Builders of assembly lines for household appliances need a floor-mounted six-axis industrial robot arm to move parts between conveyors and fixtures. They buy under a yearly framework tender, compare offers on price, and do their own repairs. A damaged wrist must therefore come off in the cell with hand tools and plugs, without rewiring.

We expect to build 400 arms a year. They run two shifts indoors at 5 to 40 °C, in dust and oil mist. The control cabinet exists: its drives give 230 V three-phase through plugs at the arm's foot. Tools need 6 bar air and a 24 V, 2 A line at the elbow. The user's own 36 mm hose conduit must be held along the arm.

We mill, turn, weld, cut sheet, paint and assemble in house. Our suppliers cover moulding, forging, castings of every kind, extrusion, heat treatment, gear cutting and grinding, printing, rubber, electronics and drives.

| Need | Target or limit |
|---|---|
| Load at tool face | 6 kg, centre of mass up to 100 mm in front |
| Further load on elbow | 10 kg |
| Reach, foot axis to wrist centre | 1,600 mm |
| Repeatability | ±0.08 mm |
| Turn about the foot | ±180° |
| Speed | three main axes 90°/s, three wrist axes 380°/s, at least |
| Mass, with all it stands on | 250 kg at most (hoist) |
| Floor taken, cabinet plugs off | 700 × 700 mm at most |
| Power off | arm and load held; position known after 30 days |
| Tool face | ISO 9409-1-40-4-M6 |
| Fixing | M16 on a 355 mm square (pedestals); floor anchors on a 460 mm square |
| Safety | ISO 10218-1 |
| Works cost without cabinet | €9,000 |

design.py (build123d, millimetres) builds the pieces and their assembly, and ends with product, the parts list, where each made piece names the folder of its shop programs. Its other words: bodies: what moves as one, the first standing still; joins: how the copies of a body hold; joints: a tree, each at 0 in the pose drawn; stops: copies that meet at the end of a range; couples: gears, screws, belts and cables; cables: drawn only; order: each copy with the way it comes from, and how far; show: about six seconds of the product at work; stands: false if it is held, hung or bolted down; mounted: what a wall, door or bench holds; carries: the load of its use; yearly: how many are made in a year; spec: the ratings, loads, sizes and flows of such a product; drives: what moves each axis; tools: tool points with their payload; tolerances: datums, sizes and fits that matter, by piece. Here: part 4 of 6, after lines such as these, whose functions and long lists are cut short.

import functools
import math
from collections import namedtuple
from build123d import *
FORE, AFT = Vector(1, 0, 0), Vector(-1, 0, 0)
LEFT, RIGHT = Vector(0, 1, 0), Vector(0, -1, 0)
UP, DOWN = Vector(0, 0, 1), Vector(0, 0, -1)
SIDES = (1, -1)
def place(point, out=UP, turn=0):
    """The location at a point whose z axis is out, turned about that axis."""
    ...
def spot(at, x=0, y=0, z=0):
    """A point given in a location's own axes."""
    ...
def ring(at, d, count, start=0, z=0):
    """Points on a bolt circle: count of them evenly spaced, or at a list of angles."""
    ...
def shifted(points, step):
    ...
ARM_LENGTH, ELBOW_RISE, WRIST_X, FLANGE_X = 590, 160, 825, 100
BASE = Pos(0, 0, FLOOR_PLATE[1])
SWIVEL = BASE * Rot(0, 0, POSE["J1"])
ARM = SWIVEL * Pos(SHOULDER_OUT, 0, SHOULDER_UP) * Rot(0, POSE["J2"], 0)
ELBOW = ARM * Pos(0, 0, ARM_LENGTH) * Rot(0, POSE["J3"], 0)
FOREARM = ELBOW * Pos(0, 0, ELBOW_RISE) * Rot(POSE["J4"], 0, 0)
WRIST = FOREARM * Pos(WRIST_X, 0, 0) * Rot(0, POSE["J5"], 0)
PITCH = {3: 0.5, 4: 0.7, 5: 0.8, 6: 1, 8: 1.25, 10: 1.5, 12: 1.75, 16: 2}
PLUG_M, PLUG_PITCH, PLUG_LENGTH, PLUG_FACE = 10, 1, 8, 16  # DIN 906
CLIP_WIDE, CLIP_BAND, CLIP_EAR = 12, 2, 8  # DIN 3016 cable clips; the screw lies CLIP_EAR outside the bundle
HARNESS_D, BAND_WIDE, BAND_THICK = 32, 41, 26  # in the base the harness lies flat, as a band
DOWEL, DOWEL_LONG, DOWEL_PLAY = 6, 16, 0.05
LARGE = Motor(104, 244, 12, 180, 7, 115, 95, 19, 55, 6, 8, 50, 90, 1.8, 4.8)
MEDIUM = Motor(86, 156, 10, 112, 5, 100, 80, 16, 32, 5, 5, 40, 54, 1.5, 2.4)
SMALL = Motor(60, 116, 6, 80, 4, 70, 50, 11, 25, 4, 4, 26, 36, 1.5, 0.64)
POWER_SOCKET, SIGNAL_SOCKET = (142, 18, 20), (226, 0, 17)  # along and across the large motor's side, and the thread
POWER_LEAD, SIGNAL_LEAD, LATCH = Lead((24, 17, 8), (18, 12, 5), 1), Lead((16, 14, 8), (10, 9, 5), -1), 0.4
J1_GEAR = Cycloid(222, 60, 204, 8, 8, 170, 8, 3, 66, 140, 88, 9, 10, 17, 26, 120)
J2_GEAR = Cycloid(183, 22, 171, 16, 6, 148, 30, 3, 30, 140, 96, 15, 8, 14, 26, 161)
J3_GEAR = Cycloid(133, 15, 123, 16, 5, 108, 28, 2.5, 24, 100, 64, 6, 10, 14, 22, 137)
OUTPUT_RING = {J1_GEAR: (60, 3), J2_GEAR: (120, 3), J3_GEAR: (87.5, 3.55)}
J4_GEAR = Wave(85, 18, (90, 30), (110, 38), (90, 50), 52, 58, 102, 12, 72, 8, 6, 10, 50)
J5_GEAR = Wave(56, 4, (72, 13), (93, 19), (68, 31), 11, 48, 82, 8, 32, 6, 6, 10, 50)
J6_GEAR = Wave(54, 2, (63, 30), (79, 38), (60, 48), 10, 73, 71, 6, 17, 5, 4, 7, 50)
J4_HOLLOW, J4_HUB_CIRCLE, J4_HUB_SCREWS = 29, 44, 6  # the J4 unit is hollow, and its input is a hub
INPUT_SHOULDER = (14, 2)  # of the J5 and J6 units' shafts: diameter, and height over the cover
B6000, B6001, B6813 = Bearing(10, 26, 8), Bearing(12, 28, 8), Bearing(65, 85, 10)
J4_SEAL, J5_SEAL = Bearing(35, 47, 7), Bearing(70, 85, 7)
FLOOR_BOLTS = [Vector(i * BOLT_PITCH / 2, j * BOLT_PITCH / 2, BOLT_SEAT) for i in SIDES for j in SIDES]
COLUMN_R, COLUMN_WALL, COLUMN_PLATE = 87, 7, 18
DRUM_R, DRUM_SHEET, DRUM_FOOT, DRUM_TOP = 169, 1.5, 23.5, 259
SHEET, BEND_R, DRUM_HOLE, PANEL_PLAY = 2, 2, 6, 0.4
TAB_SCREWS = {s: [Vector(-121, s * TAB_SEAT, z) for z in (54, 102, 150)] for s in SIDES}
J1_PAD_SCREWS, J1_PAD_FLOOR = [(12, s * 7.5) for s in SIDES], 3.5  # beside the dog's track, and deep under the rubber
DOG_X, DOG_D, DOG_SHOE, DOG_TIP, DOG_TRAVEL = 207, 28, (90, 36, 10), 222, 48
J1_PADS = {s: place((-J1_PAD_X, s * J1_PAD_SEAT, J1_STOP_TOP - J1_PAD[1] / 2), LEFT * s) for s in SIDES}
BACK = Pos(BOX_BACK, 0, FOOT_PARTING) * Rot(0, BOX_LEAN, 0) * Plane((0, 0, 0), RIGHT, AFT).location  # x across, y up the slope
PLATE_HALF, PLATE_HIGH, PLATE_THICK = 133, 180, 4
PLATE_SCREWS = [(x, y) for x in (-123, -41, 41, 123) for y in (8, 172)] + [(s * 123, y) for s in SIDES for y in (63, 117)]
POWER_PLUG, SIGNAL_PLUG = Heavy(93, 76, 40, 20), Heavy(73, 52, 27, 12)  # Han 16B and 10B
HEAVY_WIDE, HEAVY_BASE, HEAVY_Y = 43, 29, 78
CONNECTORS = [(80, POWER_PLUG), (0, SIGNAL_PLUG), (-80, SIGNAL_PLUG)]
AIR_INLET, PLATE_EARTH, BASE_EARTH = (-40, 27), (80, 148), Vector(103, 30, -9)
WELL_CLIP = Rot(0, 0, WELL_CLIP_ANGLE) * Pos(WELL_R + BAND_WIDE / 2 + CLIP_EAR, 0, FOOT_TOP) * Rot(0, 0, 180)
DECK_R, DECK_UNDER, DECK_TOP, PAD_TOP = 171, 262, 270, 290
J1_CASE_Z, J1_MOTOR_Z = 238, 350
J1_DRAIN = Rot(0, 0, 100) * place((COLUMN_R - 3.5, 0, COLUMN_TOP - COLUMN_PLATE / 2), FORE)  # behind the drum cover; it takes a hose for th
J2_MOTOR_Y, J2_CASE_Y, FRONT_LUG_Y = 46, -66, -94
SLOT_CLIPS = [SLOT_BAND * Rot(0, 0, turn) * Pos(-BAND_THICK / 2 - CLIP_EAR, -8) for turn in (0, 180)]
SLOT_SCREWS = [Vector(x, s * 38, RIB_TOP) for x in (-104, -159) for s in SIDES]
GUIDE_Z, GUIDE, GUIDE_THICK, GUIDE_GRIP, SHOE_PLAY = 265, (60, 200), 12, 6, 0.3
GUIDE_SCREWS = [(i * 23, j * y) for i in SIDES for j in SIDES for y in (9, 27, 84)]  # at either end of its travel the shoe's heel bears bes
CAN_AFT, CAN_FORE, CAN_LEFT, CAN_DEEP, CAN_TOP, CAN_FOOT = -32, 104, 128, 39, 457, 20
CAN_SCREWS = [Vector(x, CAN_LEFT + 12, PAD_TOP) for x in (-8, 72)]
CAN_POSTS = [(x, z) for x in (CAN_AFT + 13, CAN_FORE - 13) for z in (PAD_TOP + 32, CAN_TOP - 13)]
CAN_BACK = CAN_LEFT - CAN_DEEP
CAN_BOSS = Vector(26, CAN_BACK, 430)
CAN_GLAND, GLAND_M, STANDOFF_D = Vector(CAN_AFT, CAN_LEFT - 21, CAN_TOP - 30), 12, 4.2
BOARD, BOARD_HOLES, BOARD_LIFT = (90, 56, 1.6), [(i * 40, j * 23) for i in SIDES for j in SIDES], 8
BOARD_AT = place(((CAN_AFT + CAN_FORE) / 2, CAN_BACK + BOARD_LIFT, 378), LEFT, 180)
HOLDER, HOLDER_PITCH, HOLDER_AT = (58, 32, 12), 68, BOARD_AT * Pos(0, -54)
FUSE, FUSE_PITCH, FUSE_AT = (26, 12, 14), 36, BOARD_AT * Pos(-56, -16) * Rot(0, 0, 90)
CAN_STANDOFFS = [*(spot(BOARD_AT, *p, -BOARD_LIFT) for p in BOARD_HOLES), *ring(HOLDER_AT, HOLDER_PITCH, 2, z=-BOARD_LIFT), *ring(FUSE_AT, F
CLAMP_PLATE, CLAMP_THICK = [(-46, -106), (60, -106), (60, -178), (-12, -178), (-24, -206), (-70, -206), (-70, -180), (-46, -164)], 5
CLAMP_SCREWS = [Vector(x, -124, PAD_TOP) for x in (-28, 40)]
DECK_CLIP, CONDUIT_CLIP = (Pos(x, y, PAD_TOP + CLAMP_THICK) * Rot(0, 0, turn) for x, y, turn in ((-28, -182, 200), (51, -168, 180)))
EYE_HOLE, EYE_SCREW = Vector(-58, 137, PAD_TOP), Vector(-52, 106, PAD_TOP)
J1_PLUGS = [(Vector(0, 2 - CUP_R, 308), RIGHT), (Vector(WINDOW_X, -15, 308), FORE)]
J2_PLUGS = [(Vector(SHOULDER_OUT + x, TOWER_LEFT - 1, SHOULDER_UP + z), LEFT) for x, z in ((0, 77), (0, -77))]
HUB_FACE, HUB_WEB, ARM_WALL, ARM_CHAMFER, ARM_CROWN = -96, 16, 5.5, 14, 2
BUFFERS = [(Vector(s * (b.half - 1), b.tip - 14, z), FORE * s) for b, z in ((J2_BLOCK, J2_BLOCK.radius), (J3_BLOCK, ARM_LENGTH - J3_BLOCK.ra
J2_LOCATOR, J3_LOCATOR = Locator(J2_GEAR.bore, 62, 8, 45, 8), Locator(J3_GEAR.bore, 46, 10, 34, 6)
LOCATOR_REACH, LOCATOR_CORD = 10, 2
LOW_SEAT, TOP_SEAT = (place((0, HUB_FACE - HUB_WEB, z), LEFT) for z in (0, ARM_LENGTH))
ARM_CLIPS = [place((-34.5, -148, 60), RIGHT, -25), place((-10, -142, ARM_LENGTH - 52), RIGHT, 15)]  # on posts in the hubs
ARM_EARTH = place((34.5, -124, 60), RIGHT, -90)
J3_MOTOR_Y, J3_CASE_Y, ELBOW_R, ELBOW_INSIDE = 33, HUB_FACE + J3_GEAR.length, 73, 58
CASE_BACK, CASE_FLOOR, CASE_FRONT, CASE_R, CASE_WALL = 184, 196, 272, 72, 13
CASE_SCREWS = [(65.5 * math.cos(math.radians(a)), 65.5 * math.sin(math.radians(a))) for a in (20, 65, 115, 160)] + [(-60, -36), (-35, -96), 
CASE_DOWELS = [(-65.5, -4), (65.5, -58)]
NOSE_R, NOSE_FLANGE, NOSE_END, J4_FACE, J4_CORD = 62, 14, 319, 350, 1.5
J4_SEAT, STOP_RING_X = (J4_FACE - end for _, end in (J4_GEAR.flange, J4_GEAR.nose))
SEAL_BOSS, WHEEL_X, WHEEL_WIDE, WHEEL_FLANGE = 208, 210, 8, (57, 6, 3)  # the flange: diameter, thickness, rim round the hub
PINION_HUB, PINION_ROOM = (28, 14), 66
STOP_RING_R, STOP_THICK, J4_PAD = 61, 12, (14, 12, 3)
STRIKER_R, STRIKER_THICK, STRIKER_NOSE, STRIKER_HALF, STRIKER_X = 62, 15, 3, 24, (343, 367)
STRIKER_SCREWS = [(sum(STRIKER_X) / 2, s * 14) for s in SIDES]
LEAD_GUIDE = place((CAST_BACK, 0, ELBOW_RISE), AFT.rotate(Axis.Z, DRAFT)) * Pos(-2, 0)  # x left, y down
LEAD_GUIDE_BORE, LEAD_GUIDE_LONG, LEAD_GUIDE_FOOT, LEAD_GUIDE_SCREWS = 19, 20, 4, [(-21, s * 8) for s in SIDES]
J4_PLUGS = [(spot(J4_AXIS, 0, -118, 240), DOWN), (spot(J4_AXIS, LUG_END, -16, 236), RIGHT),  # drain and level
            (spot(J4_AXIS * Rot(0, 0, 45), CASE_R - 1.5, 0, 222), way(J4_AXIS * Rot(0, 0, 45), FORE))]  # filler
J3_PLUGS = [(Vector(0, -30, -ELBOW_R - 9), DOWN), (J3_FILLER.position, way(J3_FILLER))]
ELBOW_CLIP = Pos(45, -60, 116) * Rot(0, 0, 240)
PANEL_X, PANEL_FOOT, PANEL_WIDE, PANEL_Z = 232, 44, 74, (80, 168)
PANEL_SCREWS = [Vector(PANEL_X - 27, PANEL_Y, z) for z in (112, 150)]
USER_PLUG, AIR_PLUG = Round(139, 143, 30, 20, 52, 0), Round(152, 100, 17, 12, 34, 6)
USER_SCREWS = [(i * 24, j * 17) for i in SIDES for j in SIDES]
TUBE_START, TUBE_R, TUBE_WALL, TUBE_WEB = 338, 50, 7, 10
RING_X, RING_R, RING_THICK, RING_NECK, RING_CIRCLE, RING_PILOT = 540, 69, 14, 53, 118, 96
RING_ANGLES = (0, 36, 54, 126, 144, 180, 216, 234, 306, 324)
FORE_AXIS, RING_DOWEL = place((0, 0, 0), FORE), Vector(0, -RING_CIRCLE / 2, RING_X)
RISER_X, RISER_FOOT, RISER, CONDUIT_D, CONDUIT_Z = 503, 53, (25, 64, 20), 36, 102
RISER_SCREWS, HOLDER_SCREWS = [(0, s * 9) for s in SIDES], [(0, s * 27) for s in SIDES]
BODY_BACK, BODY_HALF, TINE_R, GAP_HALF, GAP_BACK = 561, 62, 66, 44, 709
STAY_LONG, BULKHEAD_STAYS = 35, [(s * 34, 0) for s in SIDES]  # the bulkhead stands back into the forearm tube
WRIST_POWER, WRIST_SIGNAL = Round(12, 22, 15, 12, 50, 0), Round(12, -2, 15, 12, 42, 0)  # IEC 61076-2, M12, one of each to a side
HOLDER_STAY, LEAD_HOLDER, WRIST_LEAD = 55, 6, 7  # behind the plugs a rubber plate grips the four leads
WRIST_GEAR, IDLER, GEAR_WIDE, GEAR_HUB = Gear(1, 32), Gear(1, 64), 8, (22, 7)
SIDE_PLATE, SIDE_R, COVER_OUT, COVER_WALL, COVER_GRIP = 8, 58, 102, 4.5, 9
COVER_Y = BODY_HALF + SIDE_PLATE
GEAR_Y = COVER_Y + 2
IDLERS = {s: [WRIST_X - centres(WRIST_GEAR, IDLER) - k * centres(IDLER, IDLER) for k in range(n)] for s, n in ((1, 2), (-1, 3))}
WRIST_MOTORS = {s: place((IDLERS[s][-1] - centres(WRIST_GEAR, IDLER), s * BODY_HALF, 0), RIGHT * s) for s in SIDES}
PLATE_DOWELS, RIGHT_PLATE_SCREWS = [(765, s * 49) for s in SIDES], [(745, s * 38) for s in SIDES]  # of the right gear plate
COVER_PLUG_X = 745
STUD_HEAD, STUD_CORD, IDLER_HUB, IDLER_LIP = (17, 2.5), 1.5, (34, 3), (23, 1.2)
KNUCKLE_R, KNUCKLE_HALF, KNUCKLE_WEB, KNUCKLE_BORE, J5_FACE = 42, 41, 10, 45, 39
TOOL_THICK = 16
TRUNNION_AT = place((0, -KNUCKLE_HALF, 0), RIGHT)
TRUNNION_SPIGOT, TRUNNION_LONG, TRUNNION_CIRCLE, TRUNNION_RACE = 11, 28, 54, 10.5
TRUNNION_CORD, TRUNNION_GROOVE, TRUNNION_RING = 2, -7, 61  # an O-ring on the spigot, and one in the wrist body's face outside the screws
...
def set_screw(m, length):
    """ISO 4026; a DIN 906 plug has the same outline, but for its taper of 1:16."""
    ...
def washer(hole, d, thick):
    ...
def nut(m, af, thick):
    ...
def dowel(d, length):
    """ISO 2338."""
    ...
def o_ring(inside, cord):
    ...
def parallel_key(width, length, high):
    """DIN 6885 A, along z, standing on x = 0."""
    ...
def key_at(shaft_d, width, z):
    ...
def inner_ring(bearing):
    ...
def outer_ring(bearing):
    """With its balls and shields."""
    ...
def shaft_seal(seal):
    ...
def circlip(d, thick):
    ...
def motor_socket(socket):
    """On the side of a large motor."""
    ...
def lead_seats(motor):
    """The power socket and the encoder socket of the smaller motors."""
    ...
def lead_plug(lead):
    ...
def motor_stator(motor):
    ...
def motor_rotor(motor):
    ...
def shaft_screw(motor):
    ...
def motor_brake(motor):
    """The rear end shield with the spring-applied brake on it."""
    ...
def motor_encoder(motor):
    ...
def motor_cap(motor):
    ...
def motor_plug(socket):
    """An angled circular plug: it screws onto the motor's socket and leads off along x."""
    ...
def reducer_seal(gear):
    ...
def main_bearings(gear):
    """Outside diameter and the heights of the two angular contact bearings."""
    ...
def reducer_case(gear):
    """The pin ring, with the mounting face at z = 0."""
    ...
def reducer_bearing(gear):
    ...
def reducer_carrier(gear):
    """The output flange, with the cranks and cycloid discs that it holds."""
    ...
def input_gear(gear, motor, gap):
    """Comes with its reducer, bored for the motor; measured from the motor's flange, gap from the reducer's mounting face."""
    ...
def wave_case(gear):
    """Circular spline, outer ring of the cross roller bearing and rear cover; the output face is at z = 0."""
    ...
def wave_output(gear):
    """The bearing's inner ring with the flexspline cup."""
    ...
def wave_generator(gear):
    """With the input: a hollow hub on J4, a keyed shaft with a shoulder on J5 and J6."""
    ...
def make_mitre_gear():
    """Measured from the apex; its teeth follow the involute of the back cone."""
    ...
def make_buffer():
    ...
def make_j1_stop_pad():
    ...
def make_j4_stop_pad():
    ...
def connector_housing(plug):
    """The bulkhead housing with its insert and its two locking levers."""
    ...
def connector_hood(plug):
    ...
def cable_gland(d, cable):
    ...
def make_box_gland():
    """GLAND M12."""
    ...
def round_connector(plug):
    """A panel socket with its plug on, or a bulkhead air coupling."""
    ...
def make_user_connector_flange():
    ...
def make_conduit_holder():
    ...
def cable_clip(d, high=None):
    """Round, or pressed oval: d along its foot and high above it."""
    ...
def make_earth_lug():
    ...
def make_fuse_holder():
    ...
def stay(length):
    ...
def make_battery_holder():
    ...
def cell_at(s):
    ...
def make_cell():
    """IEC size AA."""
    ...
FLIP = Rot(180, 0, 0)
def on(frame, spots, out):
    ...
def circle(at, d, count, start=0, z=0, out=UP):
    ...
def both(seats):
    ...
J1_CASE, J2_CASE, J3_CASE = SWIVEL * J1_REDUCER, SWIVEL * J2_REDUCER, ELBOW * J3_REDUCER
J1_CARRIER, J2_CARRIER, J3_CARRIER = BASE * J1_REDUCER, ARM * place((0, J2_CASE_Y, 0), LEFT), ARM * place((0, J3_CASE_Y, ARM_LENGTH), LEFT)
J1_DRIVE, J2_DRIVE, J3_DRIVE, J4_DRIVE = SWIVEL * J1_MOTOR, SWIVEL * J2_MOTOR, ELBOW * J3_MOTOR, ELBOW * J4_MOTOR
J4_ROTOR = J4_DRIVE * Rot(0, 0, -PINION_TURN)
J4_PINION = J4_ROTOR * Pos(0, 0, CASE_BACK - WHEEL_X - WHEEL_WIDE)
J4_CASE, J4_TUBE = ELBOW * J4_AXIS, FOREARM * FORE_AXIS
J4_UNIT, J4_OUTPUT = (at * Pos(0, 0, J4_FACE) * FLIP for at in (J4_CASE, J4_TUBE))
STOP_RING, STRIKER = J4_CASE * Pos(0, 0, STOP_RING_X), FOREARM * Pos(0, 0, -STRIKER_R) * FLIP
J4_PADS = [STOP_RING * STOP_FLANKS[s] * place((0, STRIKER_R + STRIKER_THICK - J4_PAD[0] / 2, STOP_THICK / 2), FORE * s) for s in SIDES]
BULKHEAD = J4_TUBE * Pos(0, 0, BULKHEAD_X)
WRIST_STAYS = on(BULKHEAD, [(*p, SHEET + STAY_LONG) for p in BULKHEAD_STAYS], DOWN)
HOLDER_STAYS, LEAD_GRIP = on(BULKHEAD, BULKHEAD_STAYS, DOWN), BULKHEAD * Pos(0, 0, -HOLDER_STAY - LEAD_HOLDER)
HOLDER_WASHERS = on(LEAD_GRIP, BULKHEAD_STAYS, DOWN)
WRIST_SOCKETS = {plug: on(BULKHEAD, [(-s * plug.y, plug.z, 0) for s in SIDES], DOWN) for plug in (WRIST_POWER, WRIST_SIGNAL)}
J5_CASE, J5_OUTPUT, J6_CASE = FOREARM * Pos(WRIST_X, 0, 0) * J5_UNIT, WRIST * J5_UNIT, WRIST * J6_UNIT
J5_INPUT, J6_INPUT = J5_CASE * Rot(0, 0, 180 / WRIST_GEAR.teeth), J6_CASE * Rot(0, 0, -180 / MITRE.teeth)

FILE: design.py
TRUNNION, MITRE_SHAFT, TOOL = WRIST * TRUNNION_AT, WRIST * place((0, 0, 0), RIGHT), WRIST * place((FLANGE_X - TOOL_THICK, 0, 0), FORE)
GEAR_PLATE, COVER = ({s: FOREARM * place((0, s * y, 0), LEFT * s) for s in SIDES} for y in (BODY_HALF, COVER_Y))
BACK_PLATE = BASE * BACK
BATTERY_HOLDER, BOX_LID, BOX_GLAND = SWIVEL * HOLDER_AT, SWIVEL * side(CAN_LEFT).location, SWIVEL * place(CAN_GLAND, AFT)
FUSE_HOLDER = SWIVEL * FUSE_AT
EARTH_LUGS = [BACK_PLATE * Pos(BASE_EARTH) * Rot(0, 0, 180), BACK_PLATE * Pos(*PLATE_EARTH) * FLIP * Rot(0, 0, 180), ARM * ARM_EARTH]
HARNESS_CLIPS = [SWIVEL * DECK_CLIP, ELBOW * ELBOW_CLIP, *(ARM * at for at in ARM_CLIPS)]
BAND_CLIPS = [BASE * WELL_CLIP, *(SWIVEL * at for at in SLOT_CLIPS)]
CONDUIT_RISER = FOREARM * Pos(RISER_X, 0, RISER_FOOT)
HEAVY = [BACK_PLATE * Pos(x, HEAVY_Y, PLATE_THICK) for x, _ in CONNECTORS]
USER_SOCKET, AIR_SOCKET = (ELBOW * place((PANEL_X - SHEET, plug.y, plug.z), AFT) for plug in (USER_PLUG, AIR_PLUG))
AIR_COUPLINGS = [AIR_SOCKET, BACK_PLATE * Pos(*AIR_INLET, PLATE_THICK)]

STATORS = {LARGE: [J1_DRIVE, J2_DRIVE], MEDIUM: [J3_DRIVE, J4_DRIVE], SMALL: [FOREARM * WRIST_MOTORS[s] * Rot(0, 0, -90 * s) for s in SIDES]}
ROTORS = {LARGE: [J1_DRIVE, J2_DRIVE], MEDIUM: [J3_DRIVE, J4_ROTOR], SMALL: [FOREARM * WRIST_MOTORS[s] for s in SIDES]}
MOTOR_RINGS = {motor: [at * Pos(0, 0, -ring_step(motor.cord) / 2) for at in seats] for motor, seats in STATORS.items()}
MOTOR_PLUGS = [at * motor_socket(socket) * Rot(0, 0, turn) for at, socket, turn in
               ((J1_DRIVE, POWER_SOCKET, 50), (J1_DRIVE, SIGNAL_SOCKET, 72), (J2_DRIVE, POWER_SOCKET, 160), (J2_DRIVE, SIGNAL_SOCKET, 135))]
LEAD_PLUGS = [at * seat for motor in (MEDIUM, SMALL) for at in STATORS[motor] for seat in lead_seats(motor)]
STUDS = both(lambda s: [COVER[s] * Pos(x, 0, 0) for x in IDLERS[s]])
IDLER_RACES = [at * Pos(0, 0, GEAR_Y - COVER_Y) for at in STUDS]
IDLER_TURNS = [(len(IDLERS[s]) - k) % 2 * 180 / IDLER.teeth for s in SIDES for k in range(len(IDLERS[s]))]
WRIST_GEARS = [*(COVER[s] * Pos(WRIST_MOTORS[s].position.X, 0, GEAR_Y - COVER_Y) for s in SIDES), J5_INPUT * Pos(0, 0, GEAR_Y - J5_FACE), MITRE_SHAFT * Pos(0, 0, GEAR_Y)]
MITRE_GEARS = [MITRE_SHAFT, WRIST * place((0, 0, 0), FORE, 180 / MITRE.teeth)]
SHAFT_RACES = [MITRE_SHAFT * Pos(0, 0, y) for y in MITRE_RACES]
BOX_POSTS, POST_LONG = on(SWIVEL, [(x, CAN_BACK + SHEET, z) for x, z in CAN_POSTS], LEFT), CAN_DEEP - 2 * SHEET
STANDOFFS = on(SWIVEL, CAN_STANDOFFS, LEFT)
FLOOR_WASHERS, FLOOR_WASHER, FLOOR_SPRING = on(BASE, FLOOR_BOLTS, UP), (17, 30, 3), (16.2, 24.4, 3.5)
DOWELS = [*(J4_CASE * Pos(*p, CASE_FRONT - 10) for p in CASE_DOWELS), *(GEAR_PLATE[-1] * Pos(*p, -10) for p in PLATE_DOWELS), J4_TUBE * place(RING_DOWEL + UP * 10, DOWN)]


def main_races(case, gear):
    return [case * Pos(0, 0, z) for z in main_bearings(gear)[1]]


def oil_seal(case, gear):
    return case * Pos(0, 0, reducer_seal(gear).width - gear.flange) * FLIP


def case_ring(case, gear):
    return case * Pos(0, 0, ring_step(gear.cord) / 2)


def output_ring(carrier, gear):
    return carrier * Pos(0, 0, ring_step(OUTPUT_RING[gear][1]) / 2 - gear.length)


def locator_ring(seat):
    return ARM * seat * Pos(0, 0, HUB_WEB + LOCATOR_REACH - 6 + 0.7 * LOCATOR_CORD)


Screws = namedtuple("Screws", "standard m length seats")
CAP, BUTTON, GRUB, TAPER = "ISO4762", "ISO7380", "ISO4026", "DIN906"


def case_screws(case, gear, length):
    return Screws(CAP, gear.screw, length, circle(case, gear.circle, gear.count, 180 / gear.count, -gear.flange, DOWN))


def output_screws(carrier, gear, web, length):
    return Screws(CAP, gear.out_screw, length, circle(carrier, gear.out_circle, gear.out_count, 0, -gear.length - web, DOWN))


def motor_screws(at, motor, length):
    return Screws(CAP, motor.screw, length, circle(at, motor.circle, 4, 45, motor.flange))


def gear_screw(at, motor):
    return Screws(CAP, shaft_screw(motor), 16, on(at, [(0, 0, -motor.reach - 6)], DOWN))


def locator_screws(seat, locator, length):
    return Screws(CAP, locator.screw, length, circle(ARM * seat, locator.circle, 3, 30, -locator.thick, DOWN))


def plugs(frame, holes):
    return Screws(TAPER, PLUG_M, PLUG_LENGTH, [frame * place(*hole) for hole in holes])


SCREWS = {
    "Floor bolt": Screws(CAP, 16, 45, [at * Pos(0, 0, FLOOR_WASHER[2] + FLOOR_SPRING[2]) for at in FLOOR_WASHERS]),  # 80 long on a thicker bed
    "Drum screw": Screws(BUTTON, 5, 10, both(lambda s: on(BASE, shifted(TAB_SCREWS[s], LEFT * s * DRUM_SHEET), LEFT * s))),
    "Stop pad screw": Screws(CAP, 4, 10, [BASE * J1_PADS[s] * Pos(*p, J1_PAD_FLOOR) for s in SIDES for p in J1_PAD_SCREWS]),
    "Drain plug": Screws(TAPER, PLUG_M, PLUG_LENGTH, [BASE * J1_DRAIN, *(ARM * at * Pos(0, 0, -piece.thick) * FLIP for at, piece in ((LOW_SEAT, J2_LOCATOR), (TOP_SEAT, J3_LOCATOR)))]),
    "Back plate screw": Screws(CAP, 4, 8, [BACK_PLATE * Pos(*p, PLATE_THICK) for p in PLATE_SCREWS]),
    "Connector screw": Screws(CAP, 4, 10, [BACK_PLATE * Pos(*p, PLATE_THICK + 5) for c in CONNECTORS for p in heavy_screws(*c)]),
    "Battery holder screw": Screws(CAP, 3, 6, circle(BATTERY_HOLDER, HOLDER_PITCH, 2, z=2)),
    "Fuse holder screw": Screws(CAP, 3, 6, circle(FUSE_HOLDER, FUSE_PITCH, 2, z=2)),
    "Earth screw": Screws(CAP, 4, 6, [at * Pos(0, 0, 1.8) for at in EARTH_LUGS]),
    "Clip screw": Screws(BUTTON, 5, 8, [at * Pos(0, 0, CLIP_BAND) for at in (*HARNESS_CLIPS, SWIVEL * CONDUIT_CLIP, *BAND_CLIPS)]),
    "J1 case screw": case_screws(J1_CASE, J1_GEAR, 80),
    "J1 output screw": output_screws(J1_CARRIER, J1_GEAR, COLUMN_PLATE, 35),
    "J1 motor screw": motor_screws(J1_DRIVE, LARGE, 25),
    "J1 gear screw": gear_screw(J1_DRIVE, LARGE),
    "Dog guide screw": Screws(CAP, 6, 16, on(SWIVEL, [(DOG_X + x, y, GUIDE_Z - GUIDE_GRIP) for x, y in GUIDE_SCREWS], DOWN)),
    "Slot cover screw": Screws(BUTTON, 5, 10, on(SWIVEL, shifted(SLOT_SCREWS, UP * SHEET), UP)),
    "Clamp plate screw": Screws(BUTTON, 5, 12, on(SWIVEL, shifted(CLAMP_SCREWS, UP * CLAMP_THICK), UP)),
    "Box foot screw": Screws(BUTTON, 5, 10, on(SWIVEL, shifted(CAN_SCREWS, UP * SHEET), UP)),
    "Blanking screw": Screws(CAP, 10, 12, on(SWIVEL, [EYE_SCREW], UP)),
    "Box post screw": Screws(CAP, 3, 6, [at * Pos(0, 0, -SHEET) * FLIP for at in BOX_POSTS]),
    "Box lid screw": Screws(BUTTON, 3, 8, [at * Pos(0, 0, POST_LONG + SHEET) for at in BOX_POSTS]),
    "Box back screw": Screws(CAP, 4, 8, on(SWIVEL, [CAN_BOSS + LEFT * SHEET], LEFT)),
    "Board screw": Screws(CAP, 3, 6, [at * Pos(0, 0, BOARD_LIFT + BOARD[2]) for at in STANDOFFS[:len(BOARD_HOLES)]]),
    "Grease plug": plugs(SWIVEL, J1_PLUGS + J2_PLUGS),
    "J2 case screw": case_screws(J2_CASE, J2_GEAR, 35),
    "J2 output screw": output_screws(J2_CARRIER, J2_GEAR, HUB_WEB, 30),
    "J2 locator screw": locator_screws(LOW_SEAT, J2_LOCATOR, 20),
    "J2 motor screw": motor_screws(J2_DRIVE, LARGE, 25),
    "J2 gear screw": gear_screw(J2_DRIVE, LARGE),
    "J3 case screw": case_screws(J3_CASE, J3_GEAR, 25),
    "J3 output screw": output_screws(J3_CARRIER, J3_GEAR, HUB_WEB, 30),
    "J3 locator screw": locator_screws(TOP_SEAT, J3_LOCATOR, 25),
    "J3 motor screw": motor_screws(J3_DRIVE, MEDIUM, 20),
    "J3 gear screw": gear_screw(J3_DRIVE, MEDIUM),
    "Elbow plug": plugs(ELBOW, J3_PLUGS + J4_PLUGS),
    "Connector plate screw": Screws(CAP, 5, 8, on(ELBOW, shifted(PANEL_SCREWS, LEFT * SHEET), LEFT)),
    "User connector screw": Screws(BUTTON, 3, 6, [USER_SOCKET * Pos(*p) for p in USER_SCREWS]),
    "Lead guide screw": Screws(BUTTON, 4, 10, [ELBOW * LEAD_GUIDE * Pos(*p, LEAD_GUIDE_FOOT) for p in LEAD_GUIDE_SCREWS]),
    "J4 motor screw": motor_screws(J4_DRIVE, MEDIUM, 20),
    "J4 pinion screw": Screws(GRUB, 5, 6, [J4_PINION * place((0, MEDIUM.shaft / 2 + 6, WHEEL_WIDE + PINION_HUB[1] / 2), LEFT)]),
    "J4 wheel screw": Screws(CAP, 3, 12, circle(J4_UNIT, J4_HUB_CIRCLE, J4_HUB_SCREWS, z=J4_GEAR.end + WHEEL_FLANGE[1])),
    "J4 case screw": Screws(CAP, 5, 25, [J4_CASE * Pos(*p, CASE_FRONT + NOSE_FLANGE - 1) for p in CASE_SCREWS]),
    "J4 unit screw": Screws(CAP, 4, 30, circle(STOP_RING, J4_GEAR.circle, J4_GEAR.count, 180 / J4_GEAR.count, STOP_THICK)),
    "J4 striker screw": Screws(CAP, 8, 30, [STRIKER * Pos(*p, STRIKER_THICK) for p in STRIKER_SCREWS]),
    "Tube screw": Screws(CAP, 6, 20, circle(J4_TUBE, J4_GEAR.out_circle, J4_GEAR.out_count, z=J4_FACE + TUBE_WEB)),
    "Wrist screw": Screws(CAP, 6, 25, circle(J4_TUBE, RING_CIRCLE, RING_ANGLES, 0, RING_X - RING_THICK, DOWN)),
    "Riser screw": Screws(CAP, 5, 25, [CONDUIT_RISER * Pos(*p, RISER[2] - 5) for p in RISER_SCREWS]),
    "Conduit holder screw": Screws(CAP, 5, 10, [CONDUIT_RISER * Pos(*p, RISER[2] + 4) for p in HOLDER_SCREWS]),
    "J5 case screw": Screws(CAP, 4, 14, circle(J5_CASE, J5_GEAR.circle, J5_GEAR.count, 180 / J5_GEAR.count, J5_GEAR.flange[1])),
    "J5 output screw": Screws(CAP, 6, 20, circle(J5_OUTPUT, J5_GEAR.out_circle, J5_GEAR.out_count, 0, -KNUCKLE_WEB, DOWN)),
    "J5 motor screw": motor_screws(ROTORS[SMALL][0], SMALL, 12),
    "J6 motor screw": motor_screws(ROTORS[SMALL][1], SMALL, 12),
    "Idler screw": Screws(CAP, 4, 8, [at * Pos(0, 0, B6000.width + 1) for at in IDLER_RACES]),
    "Gear set screw": Screws(GRUB, 4, 5, [at * place((0, SMALL.shaft / 2 + 5, GEAR_WIDE + GEAR_HUB[1] / 2), LEFT) for at in WRIST_GEARS]),
    "Mitre set screw": Screws(GRUB, 4, 5, [at * place((0, MITRE_BORE / 2 + 4.99, MITRE_BACK - 4.5), LEFT) for at in MITRE_GEARS]),
    "Trunnion screw": Screws(CAP, 4, 20, circle(TRUNNION, TRUNNION_CIRCLE, 6, 30, 12)),
    "J6 case screw": Screws(CAP, 4, 16, circle(J6_CASE, J6_GEAR.circle, J6_GEAR.count, 180 / J6_GEAR.count, J6_GEAR.nose[1], DOWN)),
    "Flange screw": Screws(CAP, 4, 12, circle(TOOL, J6_GEAR.out_circle, J6_GEAR.out_count, z=TOOL_FLOOR)),
    "Gear plate screw": Screws(CAP, 4, 16, both(lambda s: [COVER[s] * Pos(*p) for p in plate_screws(s)])),
    "Cover screw": Screws(CAP, 4, 25, both(lambda s: [COVER[s] * Pos(*p, COVER_GRIP) for p in cover_screws(s)])),
    "Wrist oil plug": Screws(TAPER, PLUG_M, PLUG_LENGTH, both(lambda s: on(COVER[s], [(COVER_PLUG_X, s * (SIDE_R - 6), 16)], LEFT * s))),
    "Mitre oil plug": plugs(WRIST, MITRE_PLUGS),
    "Lead holder screw": Screws(CAP, 4, 12, [at * Pos(0, 0, 1) for at in HOLDER_WASHERS]),
}
# The screws of the reducers, of the stops and of the tool flange are of class 12.9.
# These turn, are short, or close a hole in an oil room, and get a thread lock. The others get a thread sealant, which is not listed
LOCK, LOCKED = ", thread lock", ("Dog guide screw", "Lead guide screw", "Clamp plate screw", "Clip screw", "Connector plate screw", "J1 gear screw", "J2 gear screw", "J3 gear screw", "J4 pinion screw",
                                 "J4 wheel screw", "J5 case screw", "J5 motor screw", "J6 motor screw", "Idler screw", "Gear set screw", "Mitre set screw", "Lead holder screw")


def seats(name):
    return SCREWS[name].seats


def screw(name):
    standard, m, length, _ = SCREWS[name]
    return {CAP: cap_screw, BUTTON: button_screw, GRUB: set_screw, TAPER: set_screw}[standard](m, length)


if __name__ == "__main__":
    j4_pad, earth_lug = make_j4_stop_pad(), make_earth_lug()
    stop_pad, buffer, cell = make_j1_stop_pad(), make_buffer(), make_cell()
    wrist_gear, idler_gear, idler_stud, mitre_gear = make_wrist_gear(), make_idler_gear(), make_idler_stud(), make_mitre_gear()
    assembly = Compound(children=[
        Pos(0, 0, 0) * make_floor_plate(),  # Floor plate-1
        BASE * make_base(),  # Base-1
        BASE * make_drum_cover(),  # Drum cover-1
        BACK_PLATE * make_back_plate(),  # Back plate-1
        HEAVY[0] * connector_housing(POWER_PLUG),  # Power connector housing-1
        HEAVY[0] * connector_hood(POWER_PLUG),  # Power connector hood-1
        HEAVY[0] * Pos(0, 0, HEAVY_BASE + POWER_PLUG.hood) * cable_gland(POWER_PLUG.gland, POWER_PLUG.cable),  # Power connector gland-1
        *[at * connector_housing(SIGNAL_PLUG) for at in HEAVY[1:]],  # Signal connector housing
        *[at * connector_hood(SIGNAL_PLUG) for at in HEAVY[1:]],  # Signal connector hood
        *[at * Pos(0, 0, HEAVY_BASE + SIGNAL_PLUG.hood) * cable_gland(SIGNAL_PLUG.gland, SIGNAL_PLUG.cable) for at in HEAVY[1:]],  # Signal connector gland
        *[at * earth_lug for at in EARTH_LUGS],  # Earth lug
        *[at * Pos(0, 0, 1) * washer(4.3, 8, 0.8) for at in EARTH_LUGS],  # Earth washer
        BAND_CLIPS[0] * cable_clip(BAND_WIDE, BAND_THICK),  # Well clip-1
        *[BASE * J1_PADS[s] * stop_pad for s in SIDES],  # J1 stop pad
        *[at * washer(*FLOOR_WASHER) for at in FLOOR_WASHERS],  # Floor washer
        *[at * Pos(0, 0, FLOOR_WASHER[2]) * washer(*FLOOR_SPRING) for at in FLOOR_WASHERS],  # Floor spring washer

        SWIVEL * make_swivel(),  # Swivel-1
        J1_CASE * reducer_case(J1_GEAR),  # J1 reducer case-1
        J1_CARRIER * reducer_carrier(J1_GEAR),  # J1 reducer carrier-1
        *[at * reducer_bearing(J1_GEAR) for at in main_races(J1_CASE, J1_GEAR)],  # J1 main bearing
        oil_seal(J1_CASE, J1_GEAR) * shaft_seal(reducer_seal(J1_GEAR)),  # J1 oil seal-1
        output_ring(J1_CARRIER, J1_GEAR) * o_ring(*OUTPUT_RING[J1_GEAR]),  # J1 output O-ring-1
        J1_DRIVE * input_gear(J1_GEAR, LARGE, J1_MOTOR_Z - J1_CASE_Z),  # J1 input gear-1
        case_ring(J1_CASE, J1_GEAR) * o_ring(J1_GEAR.spigot, J1_GEAR.cord),  # J1 case O-ring-1
        SWIVEL * Pos(DOG_X, 0, GUIDE_Z) * make_stop_dog(),  # Stop dog-1
        SWIVEL * Pos(DOG_X, 0, GUIDE_Z - GUIDE_THICK) * make_dog_guide(),  # Dog guide-1
        *[at * cable_clip(BAND_THICK, BAND_WIDE) for at in BAND_CLIPS[1:]],  # Slot clip
        SWIVEL * make_slot_cover(),  # Slot cover-1
        SWIVEL * Pos(0, 0, PAD_TOP) * make_clamp_plate(),  # Clamp plate-1
        *[at * cable_clip(HARNESS_D) for at in HARNESS_CLIPS],  # Harness clip
        SWIVEL * CONDUIT_CLIP * cable_clip(CONDUIT_D),  # Conduit clip-1
        SWIVEL * make_swivel_box(),  # Swivel box-1
        BOX_LID * make_box_lid(),  # Box lid-1
        *[at * nut(3, 5.5, POST_LONG) for at in BOX_POSTS],  # Box post
        *[at * washer(3, STANDOFF_D, BOARD_LIFT) for at in STANDOFFS],  # Board standoff
        SWIVEL * BOARD_AT * make_battery_board(),  # Battery board-1
        BATTERY_HOLDER * make_battery_holder(),  # Battery holder-1
        *[BATTERY_HOLDER * cell_at(s) * cell for s in SIDES],  # Lithium cell
        FUSE_HOLDER * make_fuse_holder(),  # Fuse holder-1
        BOX_GLAND * make_box_gland(),  # Box gland-1
        BOX_GLAND * Pos(0, 0, -SHEET) * FLIP * nut(GLAND_M, 15, 3),  # Gland nut-1
        *[at * motor_stator(LARGE) for at in STATORS[LARGE]],  # Large motor stator
        *[at * motor_rotor(LARGE) for at in ROTORS[LARGE]],  # Large motor rotor
        *[at * motor_brake(LARGE) for at in STATORS[LARGE]],  # Large motor brake
        *[at * motor_encoder(LARGE) for at in STATORS[LARGE]],  # Large motor encoder

        *[at * motor_cap(LARGE) for at in STATORS[LARGE]],  # Large motor cap
        *[at * o_ring(LARGE.spigot, LARGE.cord) for at in MOTOR_RINGS[LARGE]],  # Large motor O-ring
        *[at * motor_plug(POWER_SOCKET) for at in MOTOR_PLUGS[::2]],  # Motor power plug
        *[at * motor_plug(SIGNAL_SOCKET) for at in MOTOR_PLUGS[1::2]],  # Motor signal plug

        ARM * make_lower_arm(),  # Lower arm-1
        J2_CASE * reducer_case(J2_GEAR),  # J2 reducer case-1
        J2_CARRIER * reducer_carrier(J2_GEAR),  # J2 reducer carrier-1
        *[at * reducer_bearing(J2_GEAR) for at in main_races(J2_CASE, J2_GEAR)],  # J2 main bearing
        oil_seal(J2_CASE, J2_GEAR) * shaft_seal(reducer_seal(J2_GEAR)),  # J2 oil seal-1
        J2_DRIVE * input_gear(J2_GEAR, LARGE, J2_MOTOR_Y - J2_CASE_Y),  # J2 input gear-1
        case_ring(J2_CASE, J2_GEAR) * o_ring(J2_GEAR.spigot, J2_GEAR.cord),  # J2 case O-ring-1
        output_ring(J2_CARRIER, J2_GEAR) * o_ring(*OUTPUT_RING[J2_GEAR]),  # J2 output O-ring-1
        ARM * LOW_SEAT * make_j2_locating_piece(),  # J2 locating piece-1
        locator_ring(LOW_SEAT) * o_ring(J2_LOCATOR.bore - 3, LOCATOR_CORD),  # J2 locator O-ring-1
        *[ARM * place(*at) * buffer for at in BUFFERS],  # Buffer

        ELBOW * make_elbow_housing(),  # Elbow housing-1
        J3_CASE * reducer_case(J3_GEAR),  # J3 reducer case-1
        J3_CARRIER * reducer_carrier(J3_GEAR),  # J3 reducer carrier-1
        *[at * reducer_bearing(J3_GEAR) for at in main_races(J3_CASE, J3_GEAR)],  # J3 main bearing
        oil_seal(J3_CASE, J3_GEAR) * shaft_seal(reducer_seal(J3_GEAR)),  # J3 oil seal-1
        J3_DRIVE * input_gear(J3_GEAR, MEDIUM, J3_MOTOR_Y - J3_CASE_Y),  # J3 input gear-1
        case_ring(J3_CASE, J3_GEAR) * o_ring(J3_GEAR.spigot, J3_GEAR.cord),  # J3 case O-ring-1
        output_ring(J3_CARRIER, J3_GEAR) * o_ring(*OUTPUT_RING[J3_GEAR]),  # J3 output O-ring-1
        ARM * TOP_SEAT * make_j3_locating_piece(),  # J3 locating piece-1
        locator_ring(TOP_SEAT) * o_ring(J3_LOCATOR.bore - 3, LOCATOR_CORD),  # J3 locator O-ring-1
        *[at * motor_stator(MEDIUM) for at in STATORS[MEDIUM]],  # Medium motor stator
        *[at * motor_rotor(MEDIUM) for at in ROTORS[MEDIUM]],  # Medium motor rotor
        *[at * motor_brake(MEDIUM) for at in STATORS[MEDIUM]],  # Medium motor brake
        *[at * motor_encoder(MEDIUM) for at in STATORS[MEDIUM]],  # Medium motor encoder
        *[at * motor_cap(MEDIUM) for at in STATORS[MEDIUM]],  # Medium motor cap
        *[at * o_ring(MEDIUM.spigot, MEDIUM.cord) for at in MOTOR_RINGS[MEDIUM]],  # Medium motor O-ring
        *[at * lead_plug(POWER_LEAD) for at in LEAD_PLUGS[::2]],  # Power lead plug
        *[at * lead_plug(SIGNAL_LEAD) for at in LEAD_PLUGS[1::2]],  # Signal lead plug
        ELBOW * make_connector_plate(),  # Connector plate-1
        USER_SOCKET * round_connector(USER_PLUG),  # User connector-1
        USER_SOCKET * Pos(0, 0, -SHEET) * FLIP * make_user_connector_flange(),  # User connector flange-1
        *[at * round_connector(AIR_PLUG) for at in AIR_COUPLINGS],  # Air coupling
        *[at * Pos(0, 0, -wall) * FLIP * nut(AIR_PLUG.thread, 15, 3) for at, wall in zip(AIR_COUPLINGS, (SHEET, PLATE_THICK))],  # Air coupling nut

        J4_PINION * make_j4_pinion(),  # J4 pinion-1
        J4_CASE * make_j4_wheel(),  # J4 wheel-1
        J4_CASE * Pos(0, 0, SEAL_BOSS) * FLIP * shaft_seal(J4_SEAL),  # J4 seal-1
        ELBOW * Pos(0, 0, ELBOW_RISE) * make_j4_bearing_housing(),  # J4 bearing housing-1
        *[at * dowel(DOWEL, DOWEL_LONG) for at in DOWELS],  # Dowel
        J4_UNIT * wave_case(J4_GEAR),  # J4 circular spline-1
        J4_OUTPUT * wave_output(J4_GEAR),  # J4 flexspline-1
        J4_UNIT * wave_generator(J4_GEAR),  # J4 wave generator-1
        J4_CASE * Pos(0, 0, J4_SEAT - ring_step(J4_CORD) / 2) * o_ring(J4_GEAR.cover[0], J4_CORD),  # J4 case O-ring-1
        STOP_RING * make_j4_stop_ring(),  # J4 stop ring-1
        *[at * j4_pad for at in J4_PADS],  # J4 stop pad
        ELBOW * LEAD_GUIDE * make_j4_lead_guide(),  # J4 lead guide-1
        J4_TUBE * make_j4_cable_sleeve(),  # J4 cable sleeve-1
        J4_TUBE * make_forearm_tube(),  # Forearm tube-1
        STRIKER * make_j4_striker(),  # J4 striker-1
        CONDUIT_RISER * make_conduit_riser(),  # Conduit riser-1
        CONDUIT_RISER * Pos(0, 0, RISER[2]) * make_conduit_holder(),  # Conduit holder-1

        FOREARM * make_wrist_housing(),  # Wrist housing-1
        *[at * stay(STAY_LONG) for at in WRIST_STAYS],  # Bulkhead stay
        BULKHEAD * make_wrist_bulkhead(),  # Wrist bulkhead-1
        *[at * stay(HOLDER_STAY) for at in HOLDER_STAYS],  # Lead holder stay
        LEAD_GRIP * make_lead_holder(),  # Lead holder-1
        *[at * washer(4.3, 12, 1) for at in HOLDER_WASHERS],  # Lead holder washer
        *[at * round_connector(WRIST_POWER) for at in WRIST_SOCKETS[WRIST_POWER]],  # Wrist power connector
        *[at * round_connector(WRIST_SIGNAL) for at in WRIST_SOCKETS[WRIST_SIGNAL]],  # Wrist signal connector
        *[at * Pos(0, 0, -SHEET) * FLIP * nut(plug.thread, 14, 3) for plug, sockets in WRIST_SOCKETS.items() for at in sockets],  # Wrist connector nut
        GEAR_PLATE[1] * make_left_gear_plate(),  # Left gear plate-1
        GEAR_PLATE[-1] * make_right_gear_plate(),  # Right gear plate-1
        COVER[1] * make_left_cover(),  # Left cover-1
        COVER[-1] * make_right_cover(),  # Right cover-1
        *[at * motor_stator(SMALL) for at in STATORS[SMALL]],  # Small motor stator
        *[at * motor_rotor(SMALL) for at in ROTORS[SMALL]],  # Small motor rotor
        *[at * motor_brake(SMALL) for at in STATORS[SMALL]],  # Small motor brake
        *[at * motor_encoder(SMALL) for at in STATORS[SMALL]],  # Small motor encoder
        *[at * motor_cap(SMALL) for at in STATORS[SMALL]],  # Small motor cap
        *[at * o_ring(SMALL.spigot, SMALL.cord) for at in MOTOR_RINGS[SMALL]],  # Small motor O-ring
        *[at * wrist_gear for at in WRIST_GEARS],  # Wrist gear
        *[at * Rot(0, 0, turn) * idler_gear for at, turn in zip(IDLER_RACES, IDLER_TURNS)],  # Idler gear
        *[at * idler_stud for at in STUDS],  # Idler stud
        *[at * Pos(0, 0, STUD_HEAD[1] + ring_step(STUD_CORD) / 2 - SIDE_PLATE) * o_ring(B6000.bore, STUD_CORD) for at in STUDS],  # Idler stud O-ring
        *[at * washer(B6000.bore + 0.1, 15, GEAR_Y - COVER_Y) for at in STUDS],  # Idler spacer
        *[at * inner_ring(B6000) for at in IDLER_RACES],  # Idler bearing inner ring
        *[at * outer_ring(B6000) for at in IDLER_RACES],  # Idler bearing outer ring
        *[at * Pos(0, 0, B6000.width) * washer(4.3, 12, 1) for at in IDLER_RACES],  # Idler washer
        *[at * Pos(0, 0, B6000.width) * circlip(*IDLER_CIRCLIP) for at in IDLER_RACES],  # Idler circlip
        J5_CASE * wave_case(J5_GEAR),  # J5 circular spline-1
        J5_OUTPUT * wave_output(J5_GEAR),  # J5 flexspline-1
        J5_INPUT * wave_generator(J5_GEAR),  # J5 wave generator-1
        WRIST * make_wrist_body(),  # Wrist body-1
        TRUNNION * make_trunnion(),  # Trunnion-1
        TRUNNION * Pos(0, 0, TRUNNION_GROOVE + 0.7 * TRUNNION_CORD) * o_ring(KNUCKLE_BORE - 3, TRUNNION_CORD),  # Trunnion O-ring-1
        TRUNNION * Pos(0, 0, -ring_step(TRUNNION_CORD) / 2) * o_ring(TRUNNION_RING, TRUNNION_CORD),  # Trunnion face O-ring-1
        TRUNNION * Pos(0, 0, TRUNNION_RACE) * inner_ring(B6813),  # J5 bearing inner ring-1
        TRUNNION * Pos(0, 0, TRUNNION_RACE) * outer_ring(B6813),  # J5 bearing outer ring-1
        TRUNNION * Pos(0, 0, TRUNNION_RACE - 0.5) * FLIP * shaft_seal(J5_SEAL),  # J5 seal-1
        MITRE_SHAFT * make_mitre_shaft(),  # Mitre shaft-1
        *[at * inner_ring(B6001) for at in SHAFT_RACES],  # Shaft bearing inner ring
        *[at * outer_ring(B6001) for at in SHAFT_RACES],  # Shaft bearing outer ring
        MITRE_SHAFT * key_at(SMALL.shaft, SMALL.key, GEAR_Y + (GEAR_WIDE + GEAR_HUB[1]) / 2) * parallel_key(SMALL.key, 12, 4),  # Mitre shaft key-1
        MITRE_SHAFT * Pos(0, 0, MITRE_RACES[1] + B6001.width) * circlip(*MITRE_CIRCLIP),  # Circlip-1
        *[at * mitre_gear for at in MITRE_GEARS],  # Mitre gear
        *[at * key_at(MITRE_BORE, MITRE_KEY[0], MITRE_KEY_Z) * parallel_key(*MITRE_KEY, MITRE_KEY[0]) for at in MITRE_GEARS],  # Mitre gear key
        MITRE_GEARS[1] * Pos(0, 0, MITRE_BACK) * washer(MITRE_BORE + 0.1, INPUT_SHOULDER[0], MITRE_SPACER),  # Mitre spacer-1
        J6_CASE * wave_case(J6_GEAR),  # J6 circular spline-1
        J6_CASE * wave_output(J6_GEAR),  # J6 flexspline-1
        J6_INPUT * wave_generator(J6_GEAR),  # J6 wave generator-1
        TOOL * make_tool_flange(),  # Tool flange-1
        TOOL * Pos(-TOOL_CIRCLE / 2, 0, -TOOL_DOWEL[1] / 2) * dowel(*TOOL_DOWEL),  # Flange dowel-1

        *[at * screw("Floor bolt") for at in seats("Floor bolt")],  # Floor bolt
        *[at * screw("Drum screw") for at in seats("Drum screw")],  # Drum screw
        *[at * screw("Stop pad screw") for at in seats("Stop pad screw")],  # Stop pad screw
        *[at * screw("Drain plug") for at in seats("Drain plug")],  # Drain plug
        *[at * screw("Back plate screw") for at in seats("Back plate screw")],  # Back plate screw
        *[at * screw("Connector screw") for at in seats("Connector screw")],  # Connector screw
        *[at * screw("Battery holder screw") for at in seats("Battery holder screw")],  # Battery holder screw
        *[at * screw("Fuse holder screw") for at in seats("Fuse holder screw")],  # Fuse holder screw
        *[at * screw("Earth screw") for at in seats("Earth screw")],  # Earth screw
        *[at * screw("Clip screw") for at in seats("Clip screw")],  # Clip screw, thread lock
        *[at * screw("J1 case screw") for at in seats("J1 case screw")],  # J1 case screw
        *[at * screw("J1 output screw") for at in seats("J1 output screw")],  # J1 output screw
        *[at * screw("J1 motor screw") for at in seats("J1 motor screw")],  # J1 motor screw
        *[at * screw("J1 gear screw") for at in seats("J1 gear screw")],  # J1 gear screw, thread lock
        *[at * screw("Dog guide screw") for at in seats("Dog guide screw")],  # Dog guide screw, thread lock
        *[at * screw("Slot cover screw") for at in seats("Slot cover screw")],  # Slot cover screw
        *[at * screw("Clamp plate screw") for at in seats("Clamp plate screw")],  # Clamp plate screw, thread lock
        *[at * screw("Box foot screw") for at in seats("Box foot screw")],  # Box foot screw
        *[at * screw("Blanking screw") for at in seats("Blanking screw")],  # Blanking screw
        *[at * screw("Box post screw") for at in seats("Box post screw")],  # Box post screw
        *[at * screw("Box lid screw") for at in seats("Box lid screw")],  # Box lid screw
        *[at * screw("Box back screw") for at in seats("Box back screw")],  # Box back screw
        *[at * screw("Board screw") for at in seats("Board screw")],  # Board screw
        *[at * screw("Grease plug") for at in seats("Grease plug")],  # Grease plug
        *[at * screw("J2 case screw") for at in seats("J2 case screw")],  # J2 case screw
        *[at * screw("J2 output screw") for at in seats("J2 output screw")],  # J2 output screw
        *[at * screw("J2 locator screw") for at in seats("J2 locator screw")],  # J2 locator screw
        *[at * screw("J2 motor screw") for at in seats("J2 motor screw")],  # J2 motor screw
        *[at * screw("J2 gear screw") for at in seats("J2 gear screw")],  # J2 gear screw, thread lock
        *[at * screw("J3 case screw") for at in seats("J3 case screw")],  # J3 case screw
        *[at * screw("J3 output screw") for at in seats("J3 output screw")],  # J3 output screw
        *[at * screw("J3 locator screw") for at in seats("J3 locator screw")],  # J3 locator screw
        *[at * screw("J3 motor screw") for at in seats("J3 motor screw")],  # J3 motor screw
        *[at * screw("J3 gear screw") for at in seats("J3 gear screw")],  # J3 gear screw, thread lock
        *[at * screw("Elbow plug") for at in seats("Elbow plug")],  # Elbow plug
        *[at * screw("Connector plate screw") for at in seats("Connector plate screw")],  # Connector plate screw, thread lock
        *[at * screw("User connector screw") for at in seats("User connector screw")],  # User connector screw
        *[at * screw("Lead guide screw") for at in seats("Lead guide screw")],  # Lead guide screw, thread lock
        *[at * screw("J4 motor screw") for at in seats("J4 motor screw")],  # J4 motor screw
        *[at * screw("J4 pinion screw") for at in seats("J4 pinion screw")],  # J4 pinion screw, thread lock
        *[at * screw("J4 wheel screw") for at in seats("J4 wheel screw")],  # J4 wheel screw, thread lock
        *[at * screw("J4 case screw") for at in seats("J4 case screw")],  # J4 case screw
        *[at * screw("J4 unit screw") for at in seats("J4 unit screw")],  # J4 unit screw
        *[at * screw("J4 striker screw") for at in seats("J4 striker screw")],  # J4 striker screw
        *[at * screw("Tube screw") for at in seats("Tube screw")],  # Tube screw
        *[at * screw("Wrist screw") for at in seats("Wrist screw")],  # Wrist screw
        *[at * screw("Riser screw") for at in seats("Riser screw")],  # Riser screw
        *[at * screw("Conduit holder screw") for at in seats("Conduit holder screw")],  # Conduit holder screw
        *[at * screw("J5 case screw") for at in seats("J5 case screw")],  # J5 case screw, thread lock
        *[at * screw("J5 output screw") for at in seats("J5 output screw")],  # J5 output screw
        *[at * screw("J5 motor screw") for at in seats("J5 motor screw")],  # J5 motor screw, thread lock
        *[at * screw("J6 motor screw") for at in seats("J6 motor screw")],  # J6 motor screw, thread lock
        *[at * screw("Idler screw") for at in seats("Idler screw")],  # Idler screw, thread lock
        *[at * screw("Gear set screw") for at in seats("Gear set screw")],  # Gear set screw, thread lock
        *[at * screw("Mitre set screw") for at in seats("Mitre set screw")],  # Mitre set screw, thread lock
        *[at * screw("Trunnion screw") for at in seats("Trunnion screw")],  # Trunnion screw
        *[at * screw("J6 case screw") for at in seats("J6 case screw")],  # J6 case screw
        *[at * screw("Flange screw") for at in seats("Flange screw")],  # Flange screw
        *[at * screw("Gear plate screw") for at in seats("Gear plate screw")],  # Gear plate screw
        *[at * screw("Cover screw") for at in seats("Cover screw")],  # Cover screw
        *[at * screw("Wrist oil plug") for at in seats("Wrist oil plug")],  # Wrist oil plug
        *[at * screw("Mitre oil plug") for at in seats("Mitre oil plug")],  # Mitre oil plug
        *[at * screw("Lead holder screw") for at in seats("Lead holder screw")],  # Lead holder screw, thread lock
    ])


# ================================================================ product
ORANGE, BLACK = "#f4a012 paint", "black paint"
DUCTILE, ALLOY, PLATE, DC01, C45, GEAR_STEEL = "ductile iron", "aluminium A356", "aluminium 6061-T6", "steel DC01", "steel C45", "case-hardening steel 16MnCr5"  # the base's iron is of grade 500-7
S355, TOUGH_STEEL, WEAR_STEEL, NITRILE = "structural steel S355", "alloy steel 42CrMo4", "wear steel 450 HB", "rubber NBR"
MOTOR_SIZES = {"Large": LARGE, "Medium": MEDIUM, "Small": SMALL}
MOTOR_PARTS = ("stator", "rotor", "brake", "encoder", "cap")
CYCLOIDS = {"J1": J1_GEAR, "J2": J2_GEAR, "J3": J3_GEAR}
WAVES = {"J4": J4_GEAR, "J5": J5_GEAR, "J6": J6_GEAR}
COUNT = {name: len(s.seats) for name, s in SCREWS.items()} | {
    "Floor washer": len(FLOOR_WASHERS), "Floor spring washer": len(FLOOR_WASHERS), "Box post": len(BOX_POSTS), "Board standoff": len(STANDOFFS), "Wrist connector nut": 4, "Buffer": len(BUFFERS)}
COUNT |= dict.fromkeys(("Idler stud", "Idler stud O-ring", "Idler spacer", "Idler bearing inner ring", "Idler washer"), len(STUDS))
COUNT |= dict.fromkeys(("J1 main bearing", "J2 main bearing", "J3 main bearing", "J1 stop pad", "J4 stop pad", "Lithium cell", "Motor power plug", "Motor signal plug",
                        "Shaft bearing inner ring", "Shaft bearing outer ring", "Bulkhead stay", "Wrist power connector", "Wrist signal connector",
                        "Slot clip", "Lead holder stay", "Lead holder washer"), 2)


def listed(name):
    return name + LOCK if name in LOCKED else name


def copies(*names):
    """All copies of each piece, or the one copy that is named."""
    pairs = [pair for name in names for pair in ([name.rsplit("-", 1)] if name.split("-")[-1].isdigit() else [(name, k + 1) for k in range(COUNT.get(name, 1))])]
    return [f"{listed(name)}-{k}" for name, k in pairs]


def xyz(vector):
    return [round(v, 6) for v in Vector(vector)]


def thread(male, d, start, end, pitch=None):
    return {"male": male, "d": d, "pitch": pitch or PITCH[d], "from": xyz(start), "to": xyz(end)}


def tapped(spots, out, d, depth):
    return [thread(False, d, p, Vector(p) - out * depth) for p in spots]


def made(name, material, finish, **more):
    return {name: {"folder": name.lower().replace(" ", "_"), "material": material, "finish": finish, **more}}


def bought(name, sold_as, material, finish, grams=None, threads=None, **more):
    extra = {key: value for key, value in (("grams", grams), ("threads", threads)) if value}
    return {name: {"bought": sold_as, "material": material, "finish": finish, **extra, **more}}


def motor_pieces(size, sold_as, grams):
    motor, pieces = MOTOR_SIZES[size], {}
    sockets = [[thread(True, s[2], spot(motor_socket(s)), spot(motor_socket(s), z=10), 1)] if motor == LARGE else None for s in (POWER_SOCKET, SIGNAL_SOCKET)]
    shaft = tapped([(0, 0, -motor.reach)], DOWN, shaft_screw(motor), 14) if motor != SMALL else None
    for part, weight, finish, threads in zip(MOTOR_PARTS, grams, (BLACK, "steel", "aluminium", "green plastic", BLACK), (sockets[0], shaft, None, None, sockets[1])):
        pieces |= bought(f"{size} motor {part}", sold_as, "aluminium" if part in ("encoder", "cap") else "steel", finish, weight, threads)
    return pieces | {f"{size} motor O-ring": {"bought": f"ORING {motor.spigot}x{motor.cord}"}}


def cycloid_pieces(axis, rated, finish, grams):
    gear = CYCLOIDS[axis]
    sold_as = f"cycloidal reducer {gear.ratio}:1, {rated} N m, with main bearings and input gear"
    holes = tapped(ring(Pos(), gear.out_circle, gear.out_count, z=-gear.length), DOWN, gear.out_screw, gear.grip + 2)
    return (bought(f"{axis} reducer case", sold_as, "steel", finish, grams[0]) | bought(f"{axis} reducer carrier", sold_as, "steel", "steel", grams[1], holes)
            | bought(f"{axis} main bearing", sold_as, "steel", "steel", grams[2]) | bought(f"{axis} input gear", sold_as, "steel", "steel", grams[3])
            | bought(f"{axis} oil seal", sold_as, "rubber NBR", "black rubber") | {f"{axis} case O-ring": {"bought": f"ORING {gear.spigot}x{gear.cord}"}})


def wave_pieces(axis, size, grams):
    gear = WAVES[axis]
    sold_as = f"strain wave reducer size {size}, {gear.ratio}:1, sealed, with cross roller bearing and {'hollow ' * (gear == J4_GEAR)}input shaft"
    hub = tapped(ring(Pos(), J4_HUB_CIRCLE, J4_HUB_SCREWS, z=gear.end), UP, 3, 8) if gear == J4_GEAR else None
    holes = tapped(ring(Pos(), gear.out_circle, gear.out_count), DOWN, gear.out_screw, gear.grip + 2)
    return (bought(f"{axis} circular spline", sold_as, "steel", "blackened steel", grams[0]) | bought(f"{axis} flexspline", sold_as, "steel", "steel", grams[1], holes)
            | bought(f"{axis} wave generator", sold_as, "steel", "steel", grams[2], hub))


def connector_pieces(use, sold_as, grams):
    return {name: spec for part, weight, finish in zip(("housing", "hood", "gland"), grams, ("#9a9c9e paint", "#9a9c9e paint", "nickel"))
            for name, spec in bought(f"{use} connector {part}", sold_as, "aluminium", finish, weight).items()}


def bearing_pieces(name, sold_as, **more):
    return {f"{name} {half} ring": {"bought": sold_as, **more} for half in ("inner", "outer")}


def seal_piece(name, seal):
    return bought(name, f"radial shaft seal {seal.bore} x {seal.outside} x {seal.width}", "rubber NBR", "black rubber")


def nut_piece(name, d, pitch, thick):
    return bought(name, f"panel nut M{d} x {pitch}", "brass", "nickel", threads=[thread(False, d, (0, 0, 0), (0, 0, thick), pitch)])


def screw_piece(name):
    standard, m, length, _ = SCREWS[name]
    finish = SCREW_FINISH.get(name, "blackened steel")
    if standard == TAPER:
        return bought(name, f"taper screw plug DIN 906 M{m} x {PLUG_PITCH}", "steel", finish, threads=[thread(True, m, (0, 0, 0), (0, 0, -length), PLUG_PITCH)])
    return {listed(name): {"bought": f"{standard} M{m}x{length}", "finish": finish}}


def stay_piece(name, length):
    return bought(name, f"hexagon spacer M4 x {length}, stud and tapped hole", "brass", "nickel", threads=[thread(True, 4, (0, 0, 0), (0, 0, -8)), *tapped([(0, 0, length)], UP, 4, 10)])


def socket_piece(name, sold_as, material, grams, plug):
    return bought(name, sold_as, material, "nickel", grams, [thread(True, plug.thread, (0, 0, 0), (0, 0, -12), 1)])


def plug_piece(name, rating, socket):
    return bought(name, f"angled circular plug M{socket[2]}, keyed, {rating}", "zinc", "nickel", 110, [thread(False, socket[2], (0, 0, 0), (0, 0, 10), 1)])


def clip_piece(name, d, form=""):
    return bought(name, f"rubber-lined cable clip DIN 3016, {d} x {CLIP_WIDE}{form}", "steel", "zinc steel", round(0.45 * d))


SCREW_FINISH = dict.fromkeys(("Drum screw", "Back plate screw", "Cover screw", "Gear plate screw", "Grease plug", "Elbow plug", "Wrist oil plug", "Wrist screw"), ORANGE)
SCREW_FINISH |= dict.fromkeys(("Floor bolt", "Slot cover screw", "Clamp plate screw", "Clip screw", "Earth screw", "Box post screw", "Box back screw", "Connector screw", "Connector plate screw",
                               "User connector screw", "J4 motor screw"), "zinc steel")
PIECES = {
    **made("Floor plate", "mild steel S235", "light grey paint"), **made("Base", DUCTILE, ORANGE), **made("Drum cover", DC01, ORANGE), **made("Back plate", DC01, ORANGE),
    **made("Swivel", DUCTILE, ORANGE), **made("Stop dog", TOUGH_STEEL, "blackened steel"), **made("Dog guide", S355, "blackened steel"),
    **made("Slot cover", DC01, BLACK), **made("Clamp plate", "mild steel S235", BLACK),
    **made("Swivel box", DC01, BLACK), **made("Box lid", DC01, BLACK), **made("Battery board", "FR4", "green"),
    **made("Lower arm", DUCTILE, ORANGE), **made("J2 locating piece", C45, "blackened steel"), **made("J3 locating piece", C45, "blackened steel"),
    **made("Elbow housing", ALLOY, ORANGE), **made("Connector plate", DC01, BLACK), **made("J4 bearing housing", ALLOY, ORANGE),
    **made("J4 pinion", GEAR_STEEL, "steel"), **made("J4 wheel", GEAR_STEEL, "steel"), **made("J4 cable sleeve", PLATE, "aluminium"),
    **made("J4 stop ring", WEAR_STEEL, ORANGE), **made("J4 striker", WEAR_STEEL, "blackened steel"), **made("Wrist bulkhead", DC01, "blackened steel"),
    **made("J4 lead guide", "PA12", "black plastic"), **made("Lead holder", NITRILE, "black rubber"),
    **made("Forearm tube", ALLOY, ORANGE), **made("Conduit riser", PLATE, "aluminium"), **made("Wrist housing", ALLOY, ORANGE),
    **made("Left gear plate", PLATE, ORANGE), **made("Right gear plate", PLATE, ORANGE), **made("Left cover", ALLOY, ORANGE), **made("Right cover", ALLOY, ORANGE),
    **made("Wrist gear", GEAR_STEEL, "steel"), **made("Idler gear", GEAR_STEEL, "steel"), **made("Idler stud", C45, "steel"),
    **made("Wrist body", ALLOY, ORANGE), **made("Trunnion", C45, "steel"), **made("Mitre shaft", C45, "steel"), **made("Tool flange", C45, "blackened steel"),

    **motor_pieces("Large", "AC servo motor 1500 W 230 V, 4.8 N m, 3000 rpm, with 24 V brake 6 N m and 17-bit absolute encoder", (3700, 1500, 800, 120, 380)),
    **motor_pieces("Medium", "AC servo motor 750 W 230 V, 2.4 N m, 3000 rpm, with 24 V brake 3.2 N m and 17-bit absolute encoder", (1800, 650, 450, 100, 200)),
    **motor_pieces("Small", "AC servo motor 200 W 230 V, 0.64 N m, 3000 rpm, with 24 V brake 1.3 N m and 17-bit absolute encoder", (700, 230, 220, 60, 90)),
    **cycloid_pieces("J1", 570, "blackened steel", (7000, 6950, 300, 300)),
    **cycloid_pieces("J2", 600, "blackened steel", (2600, 5480, 260, 300)),
    **cycloid_pieces("J3", 245, ORANGE, (950, 2350, 150, 180)),
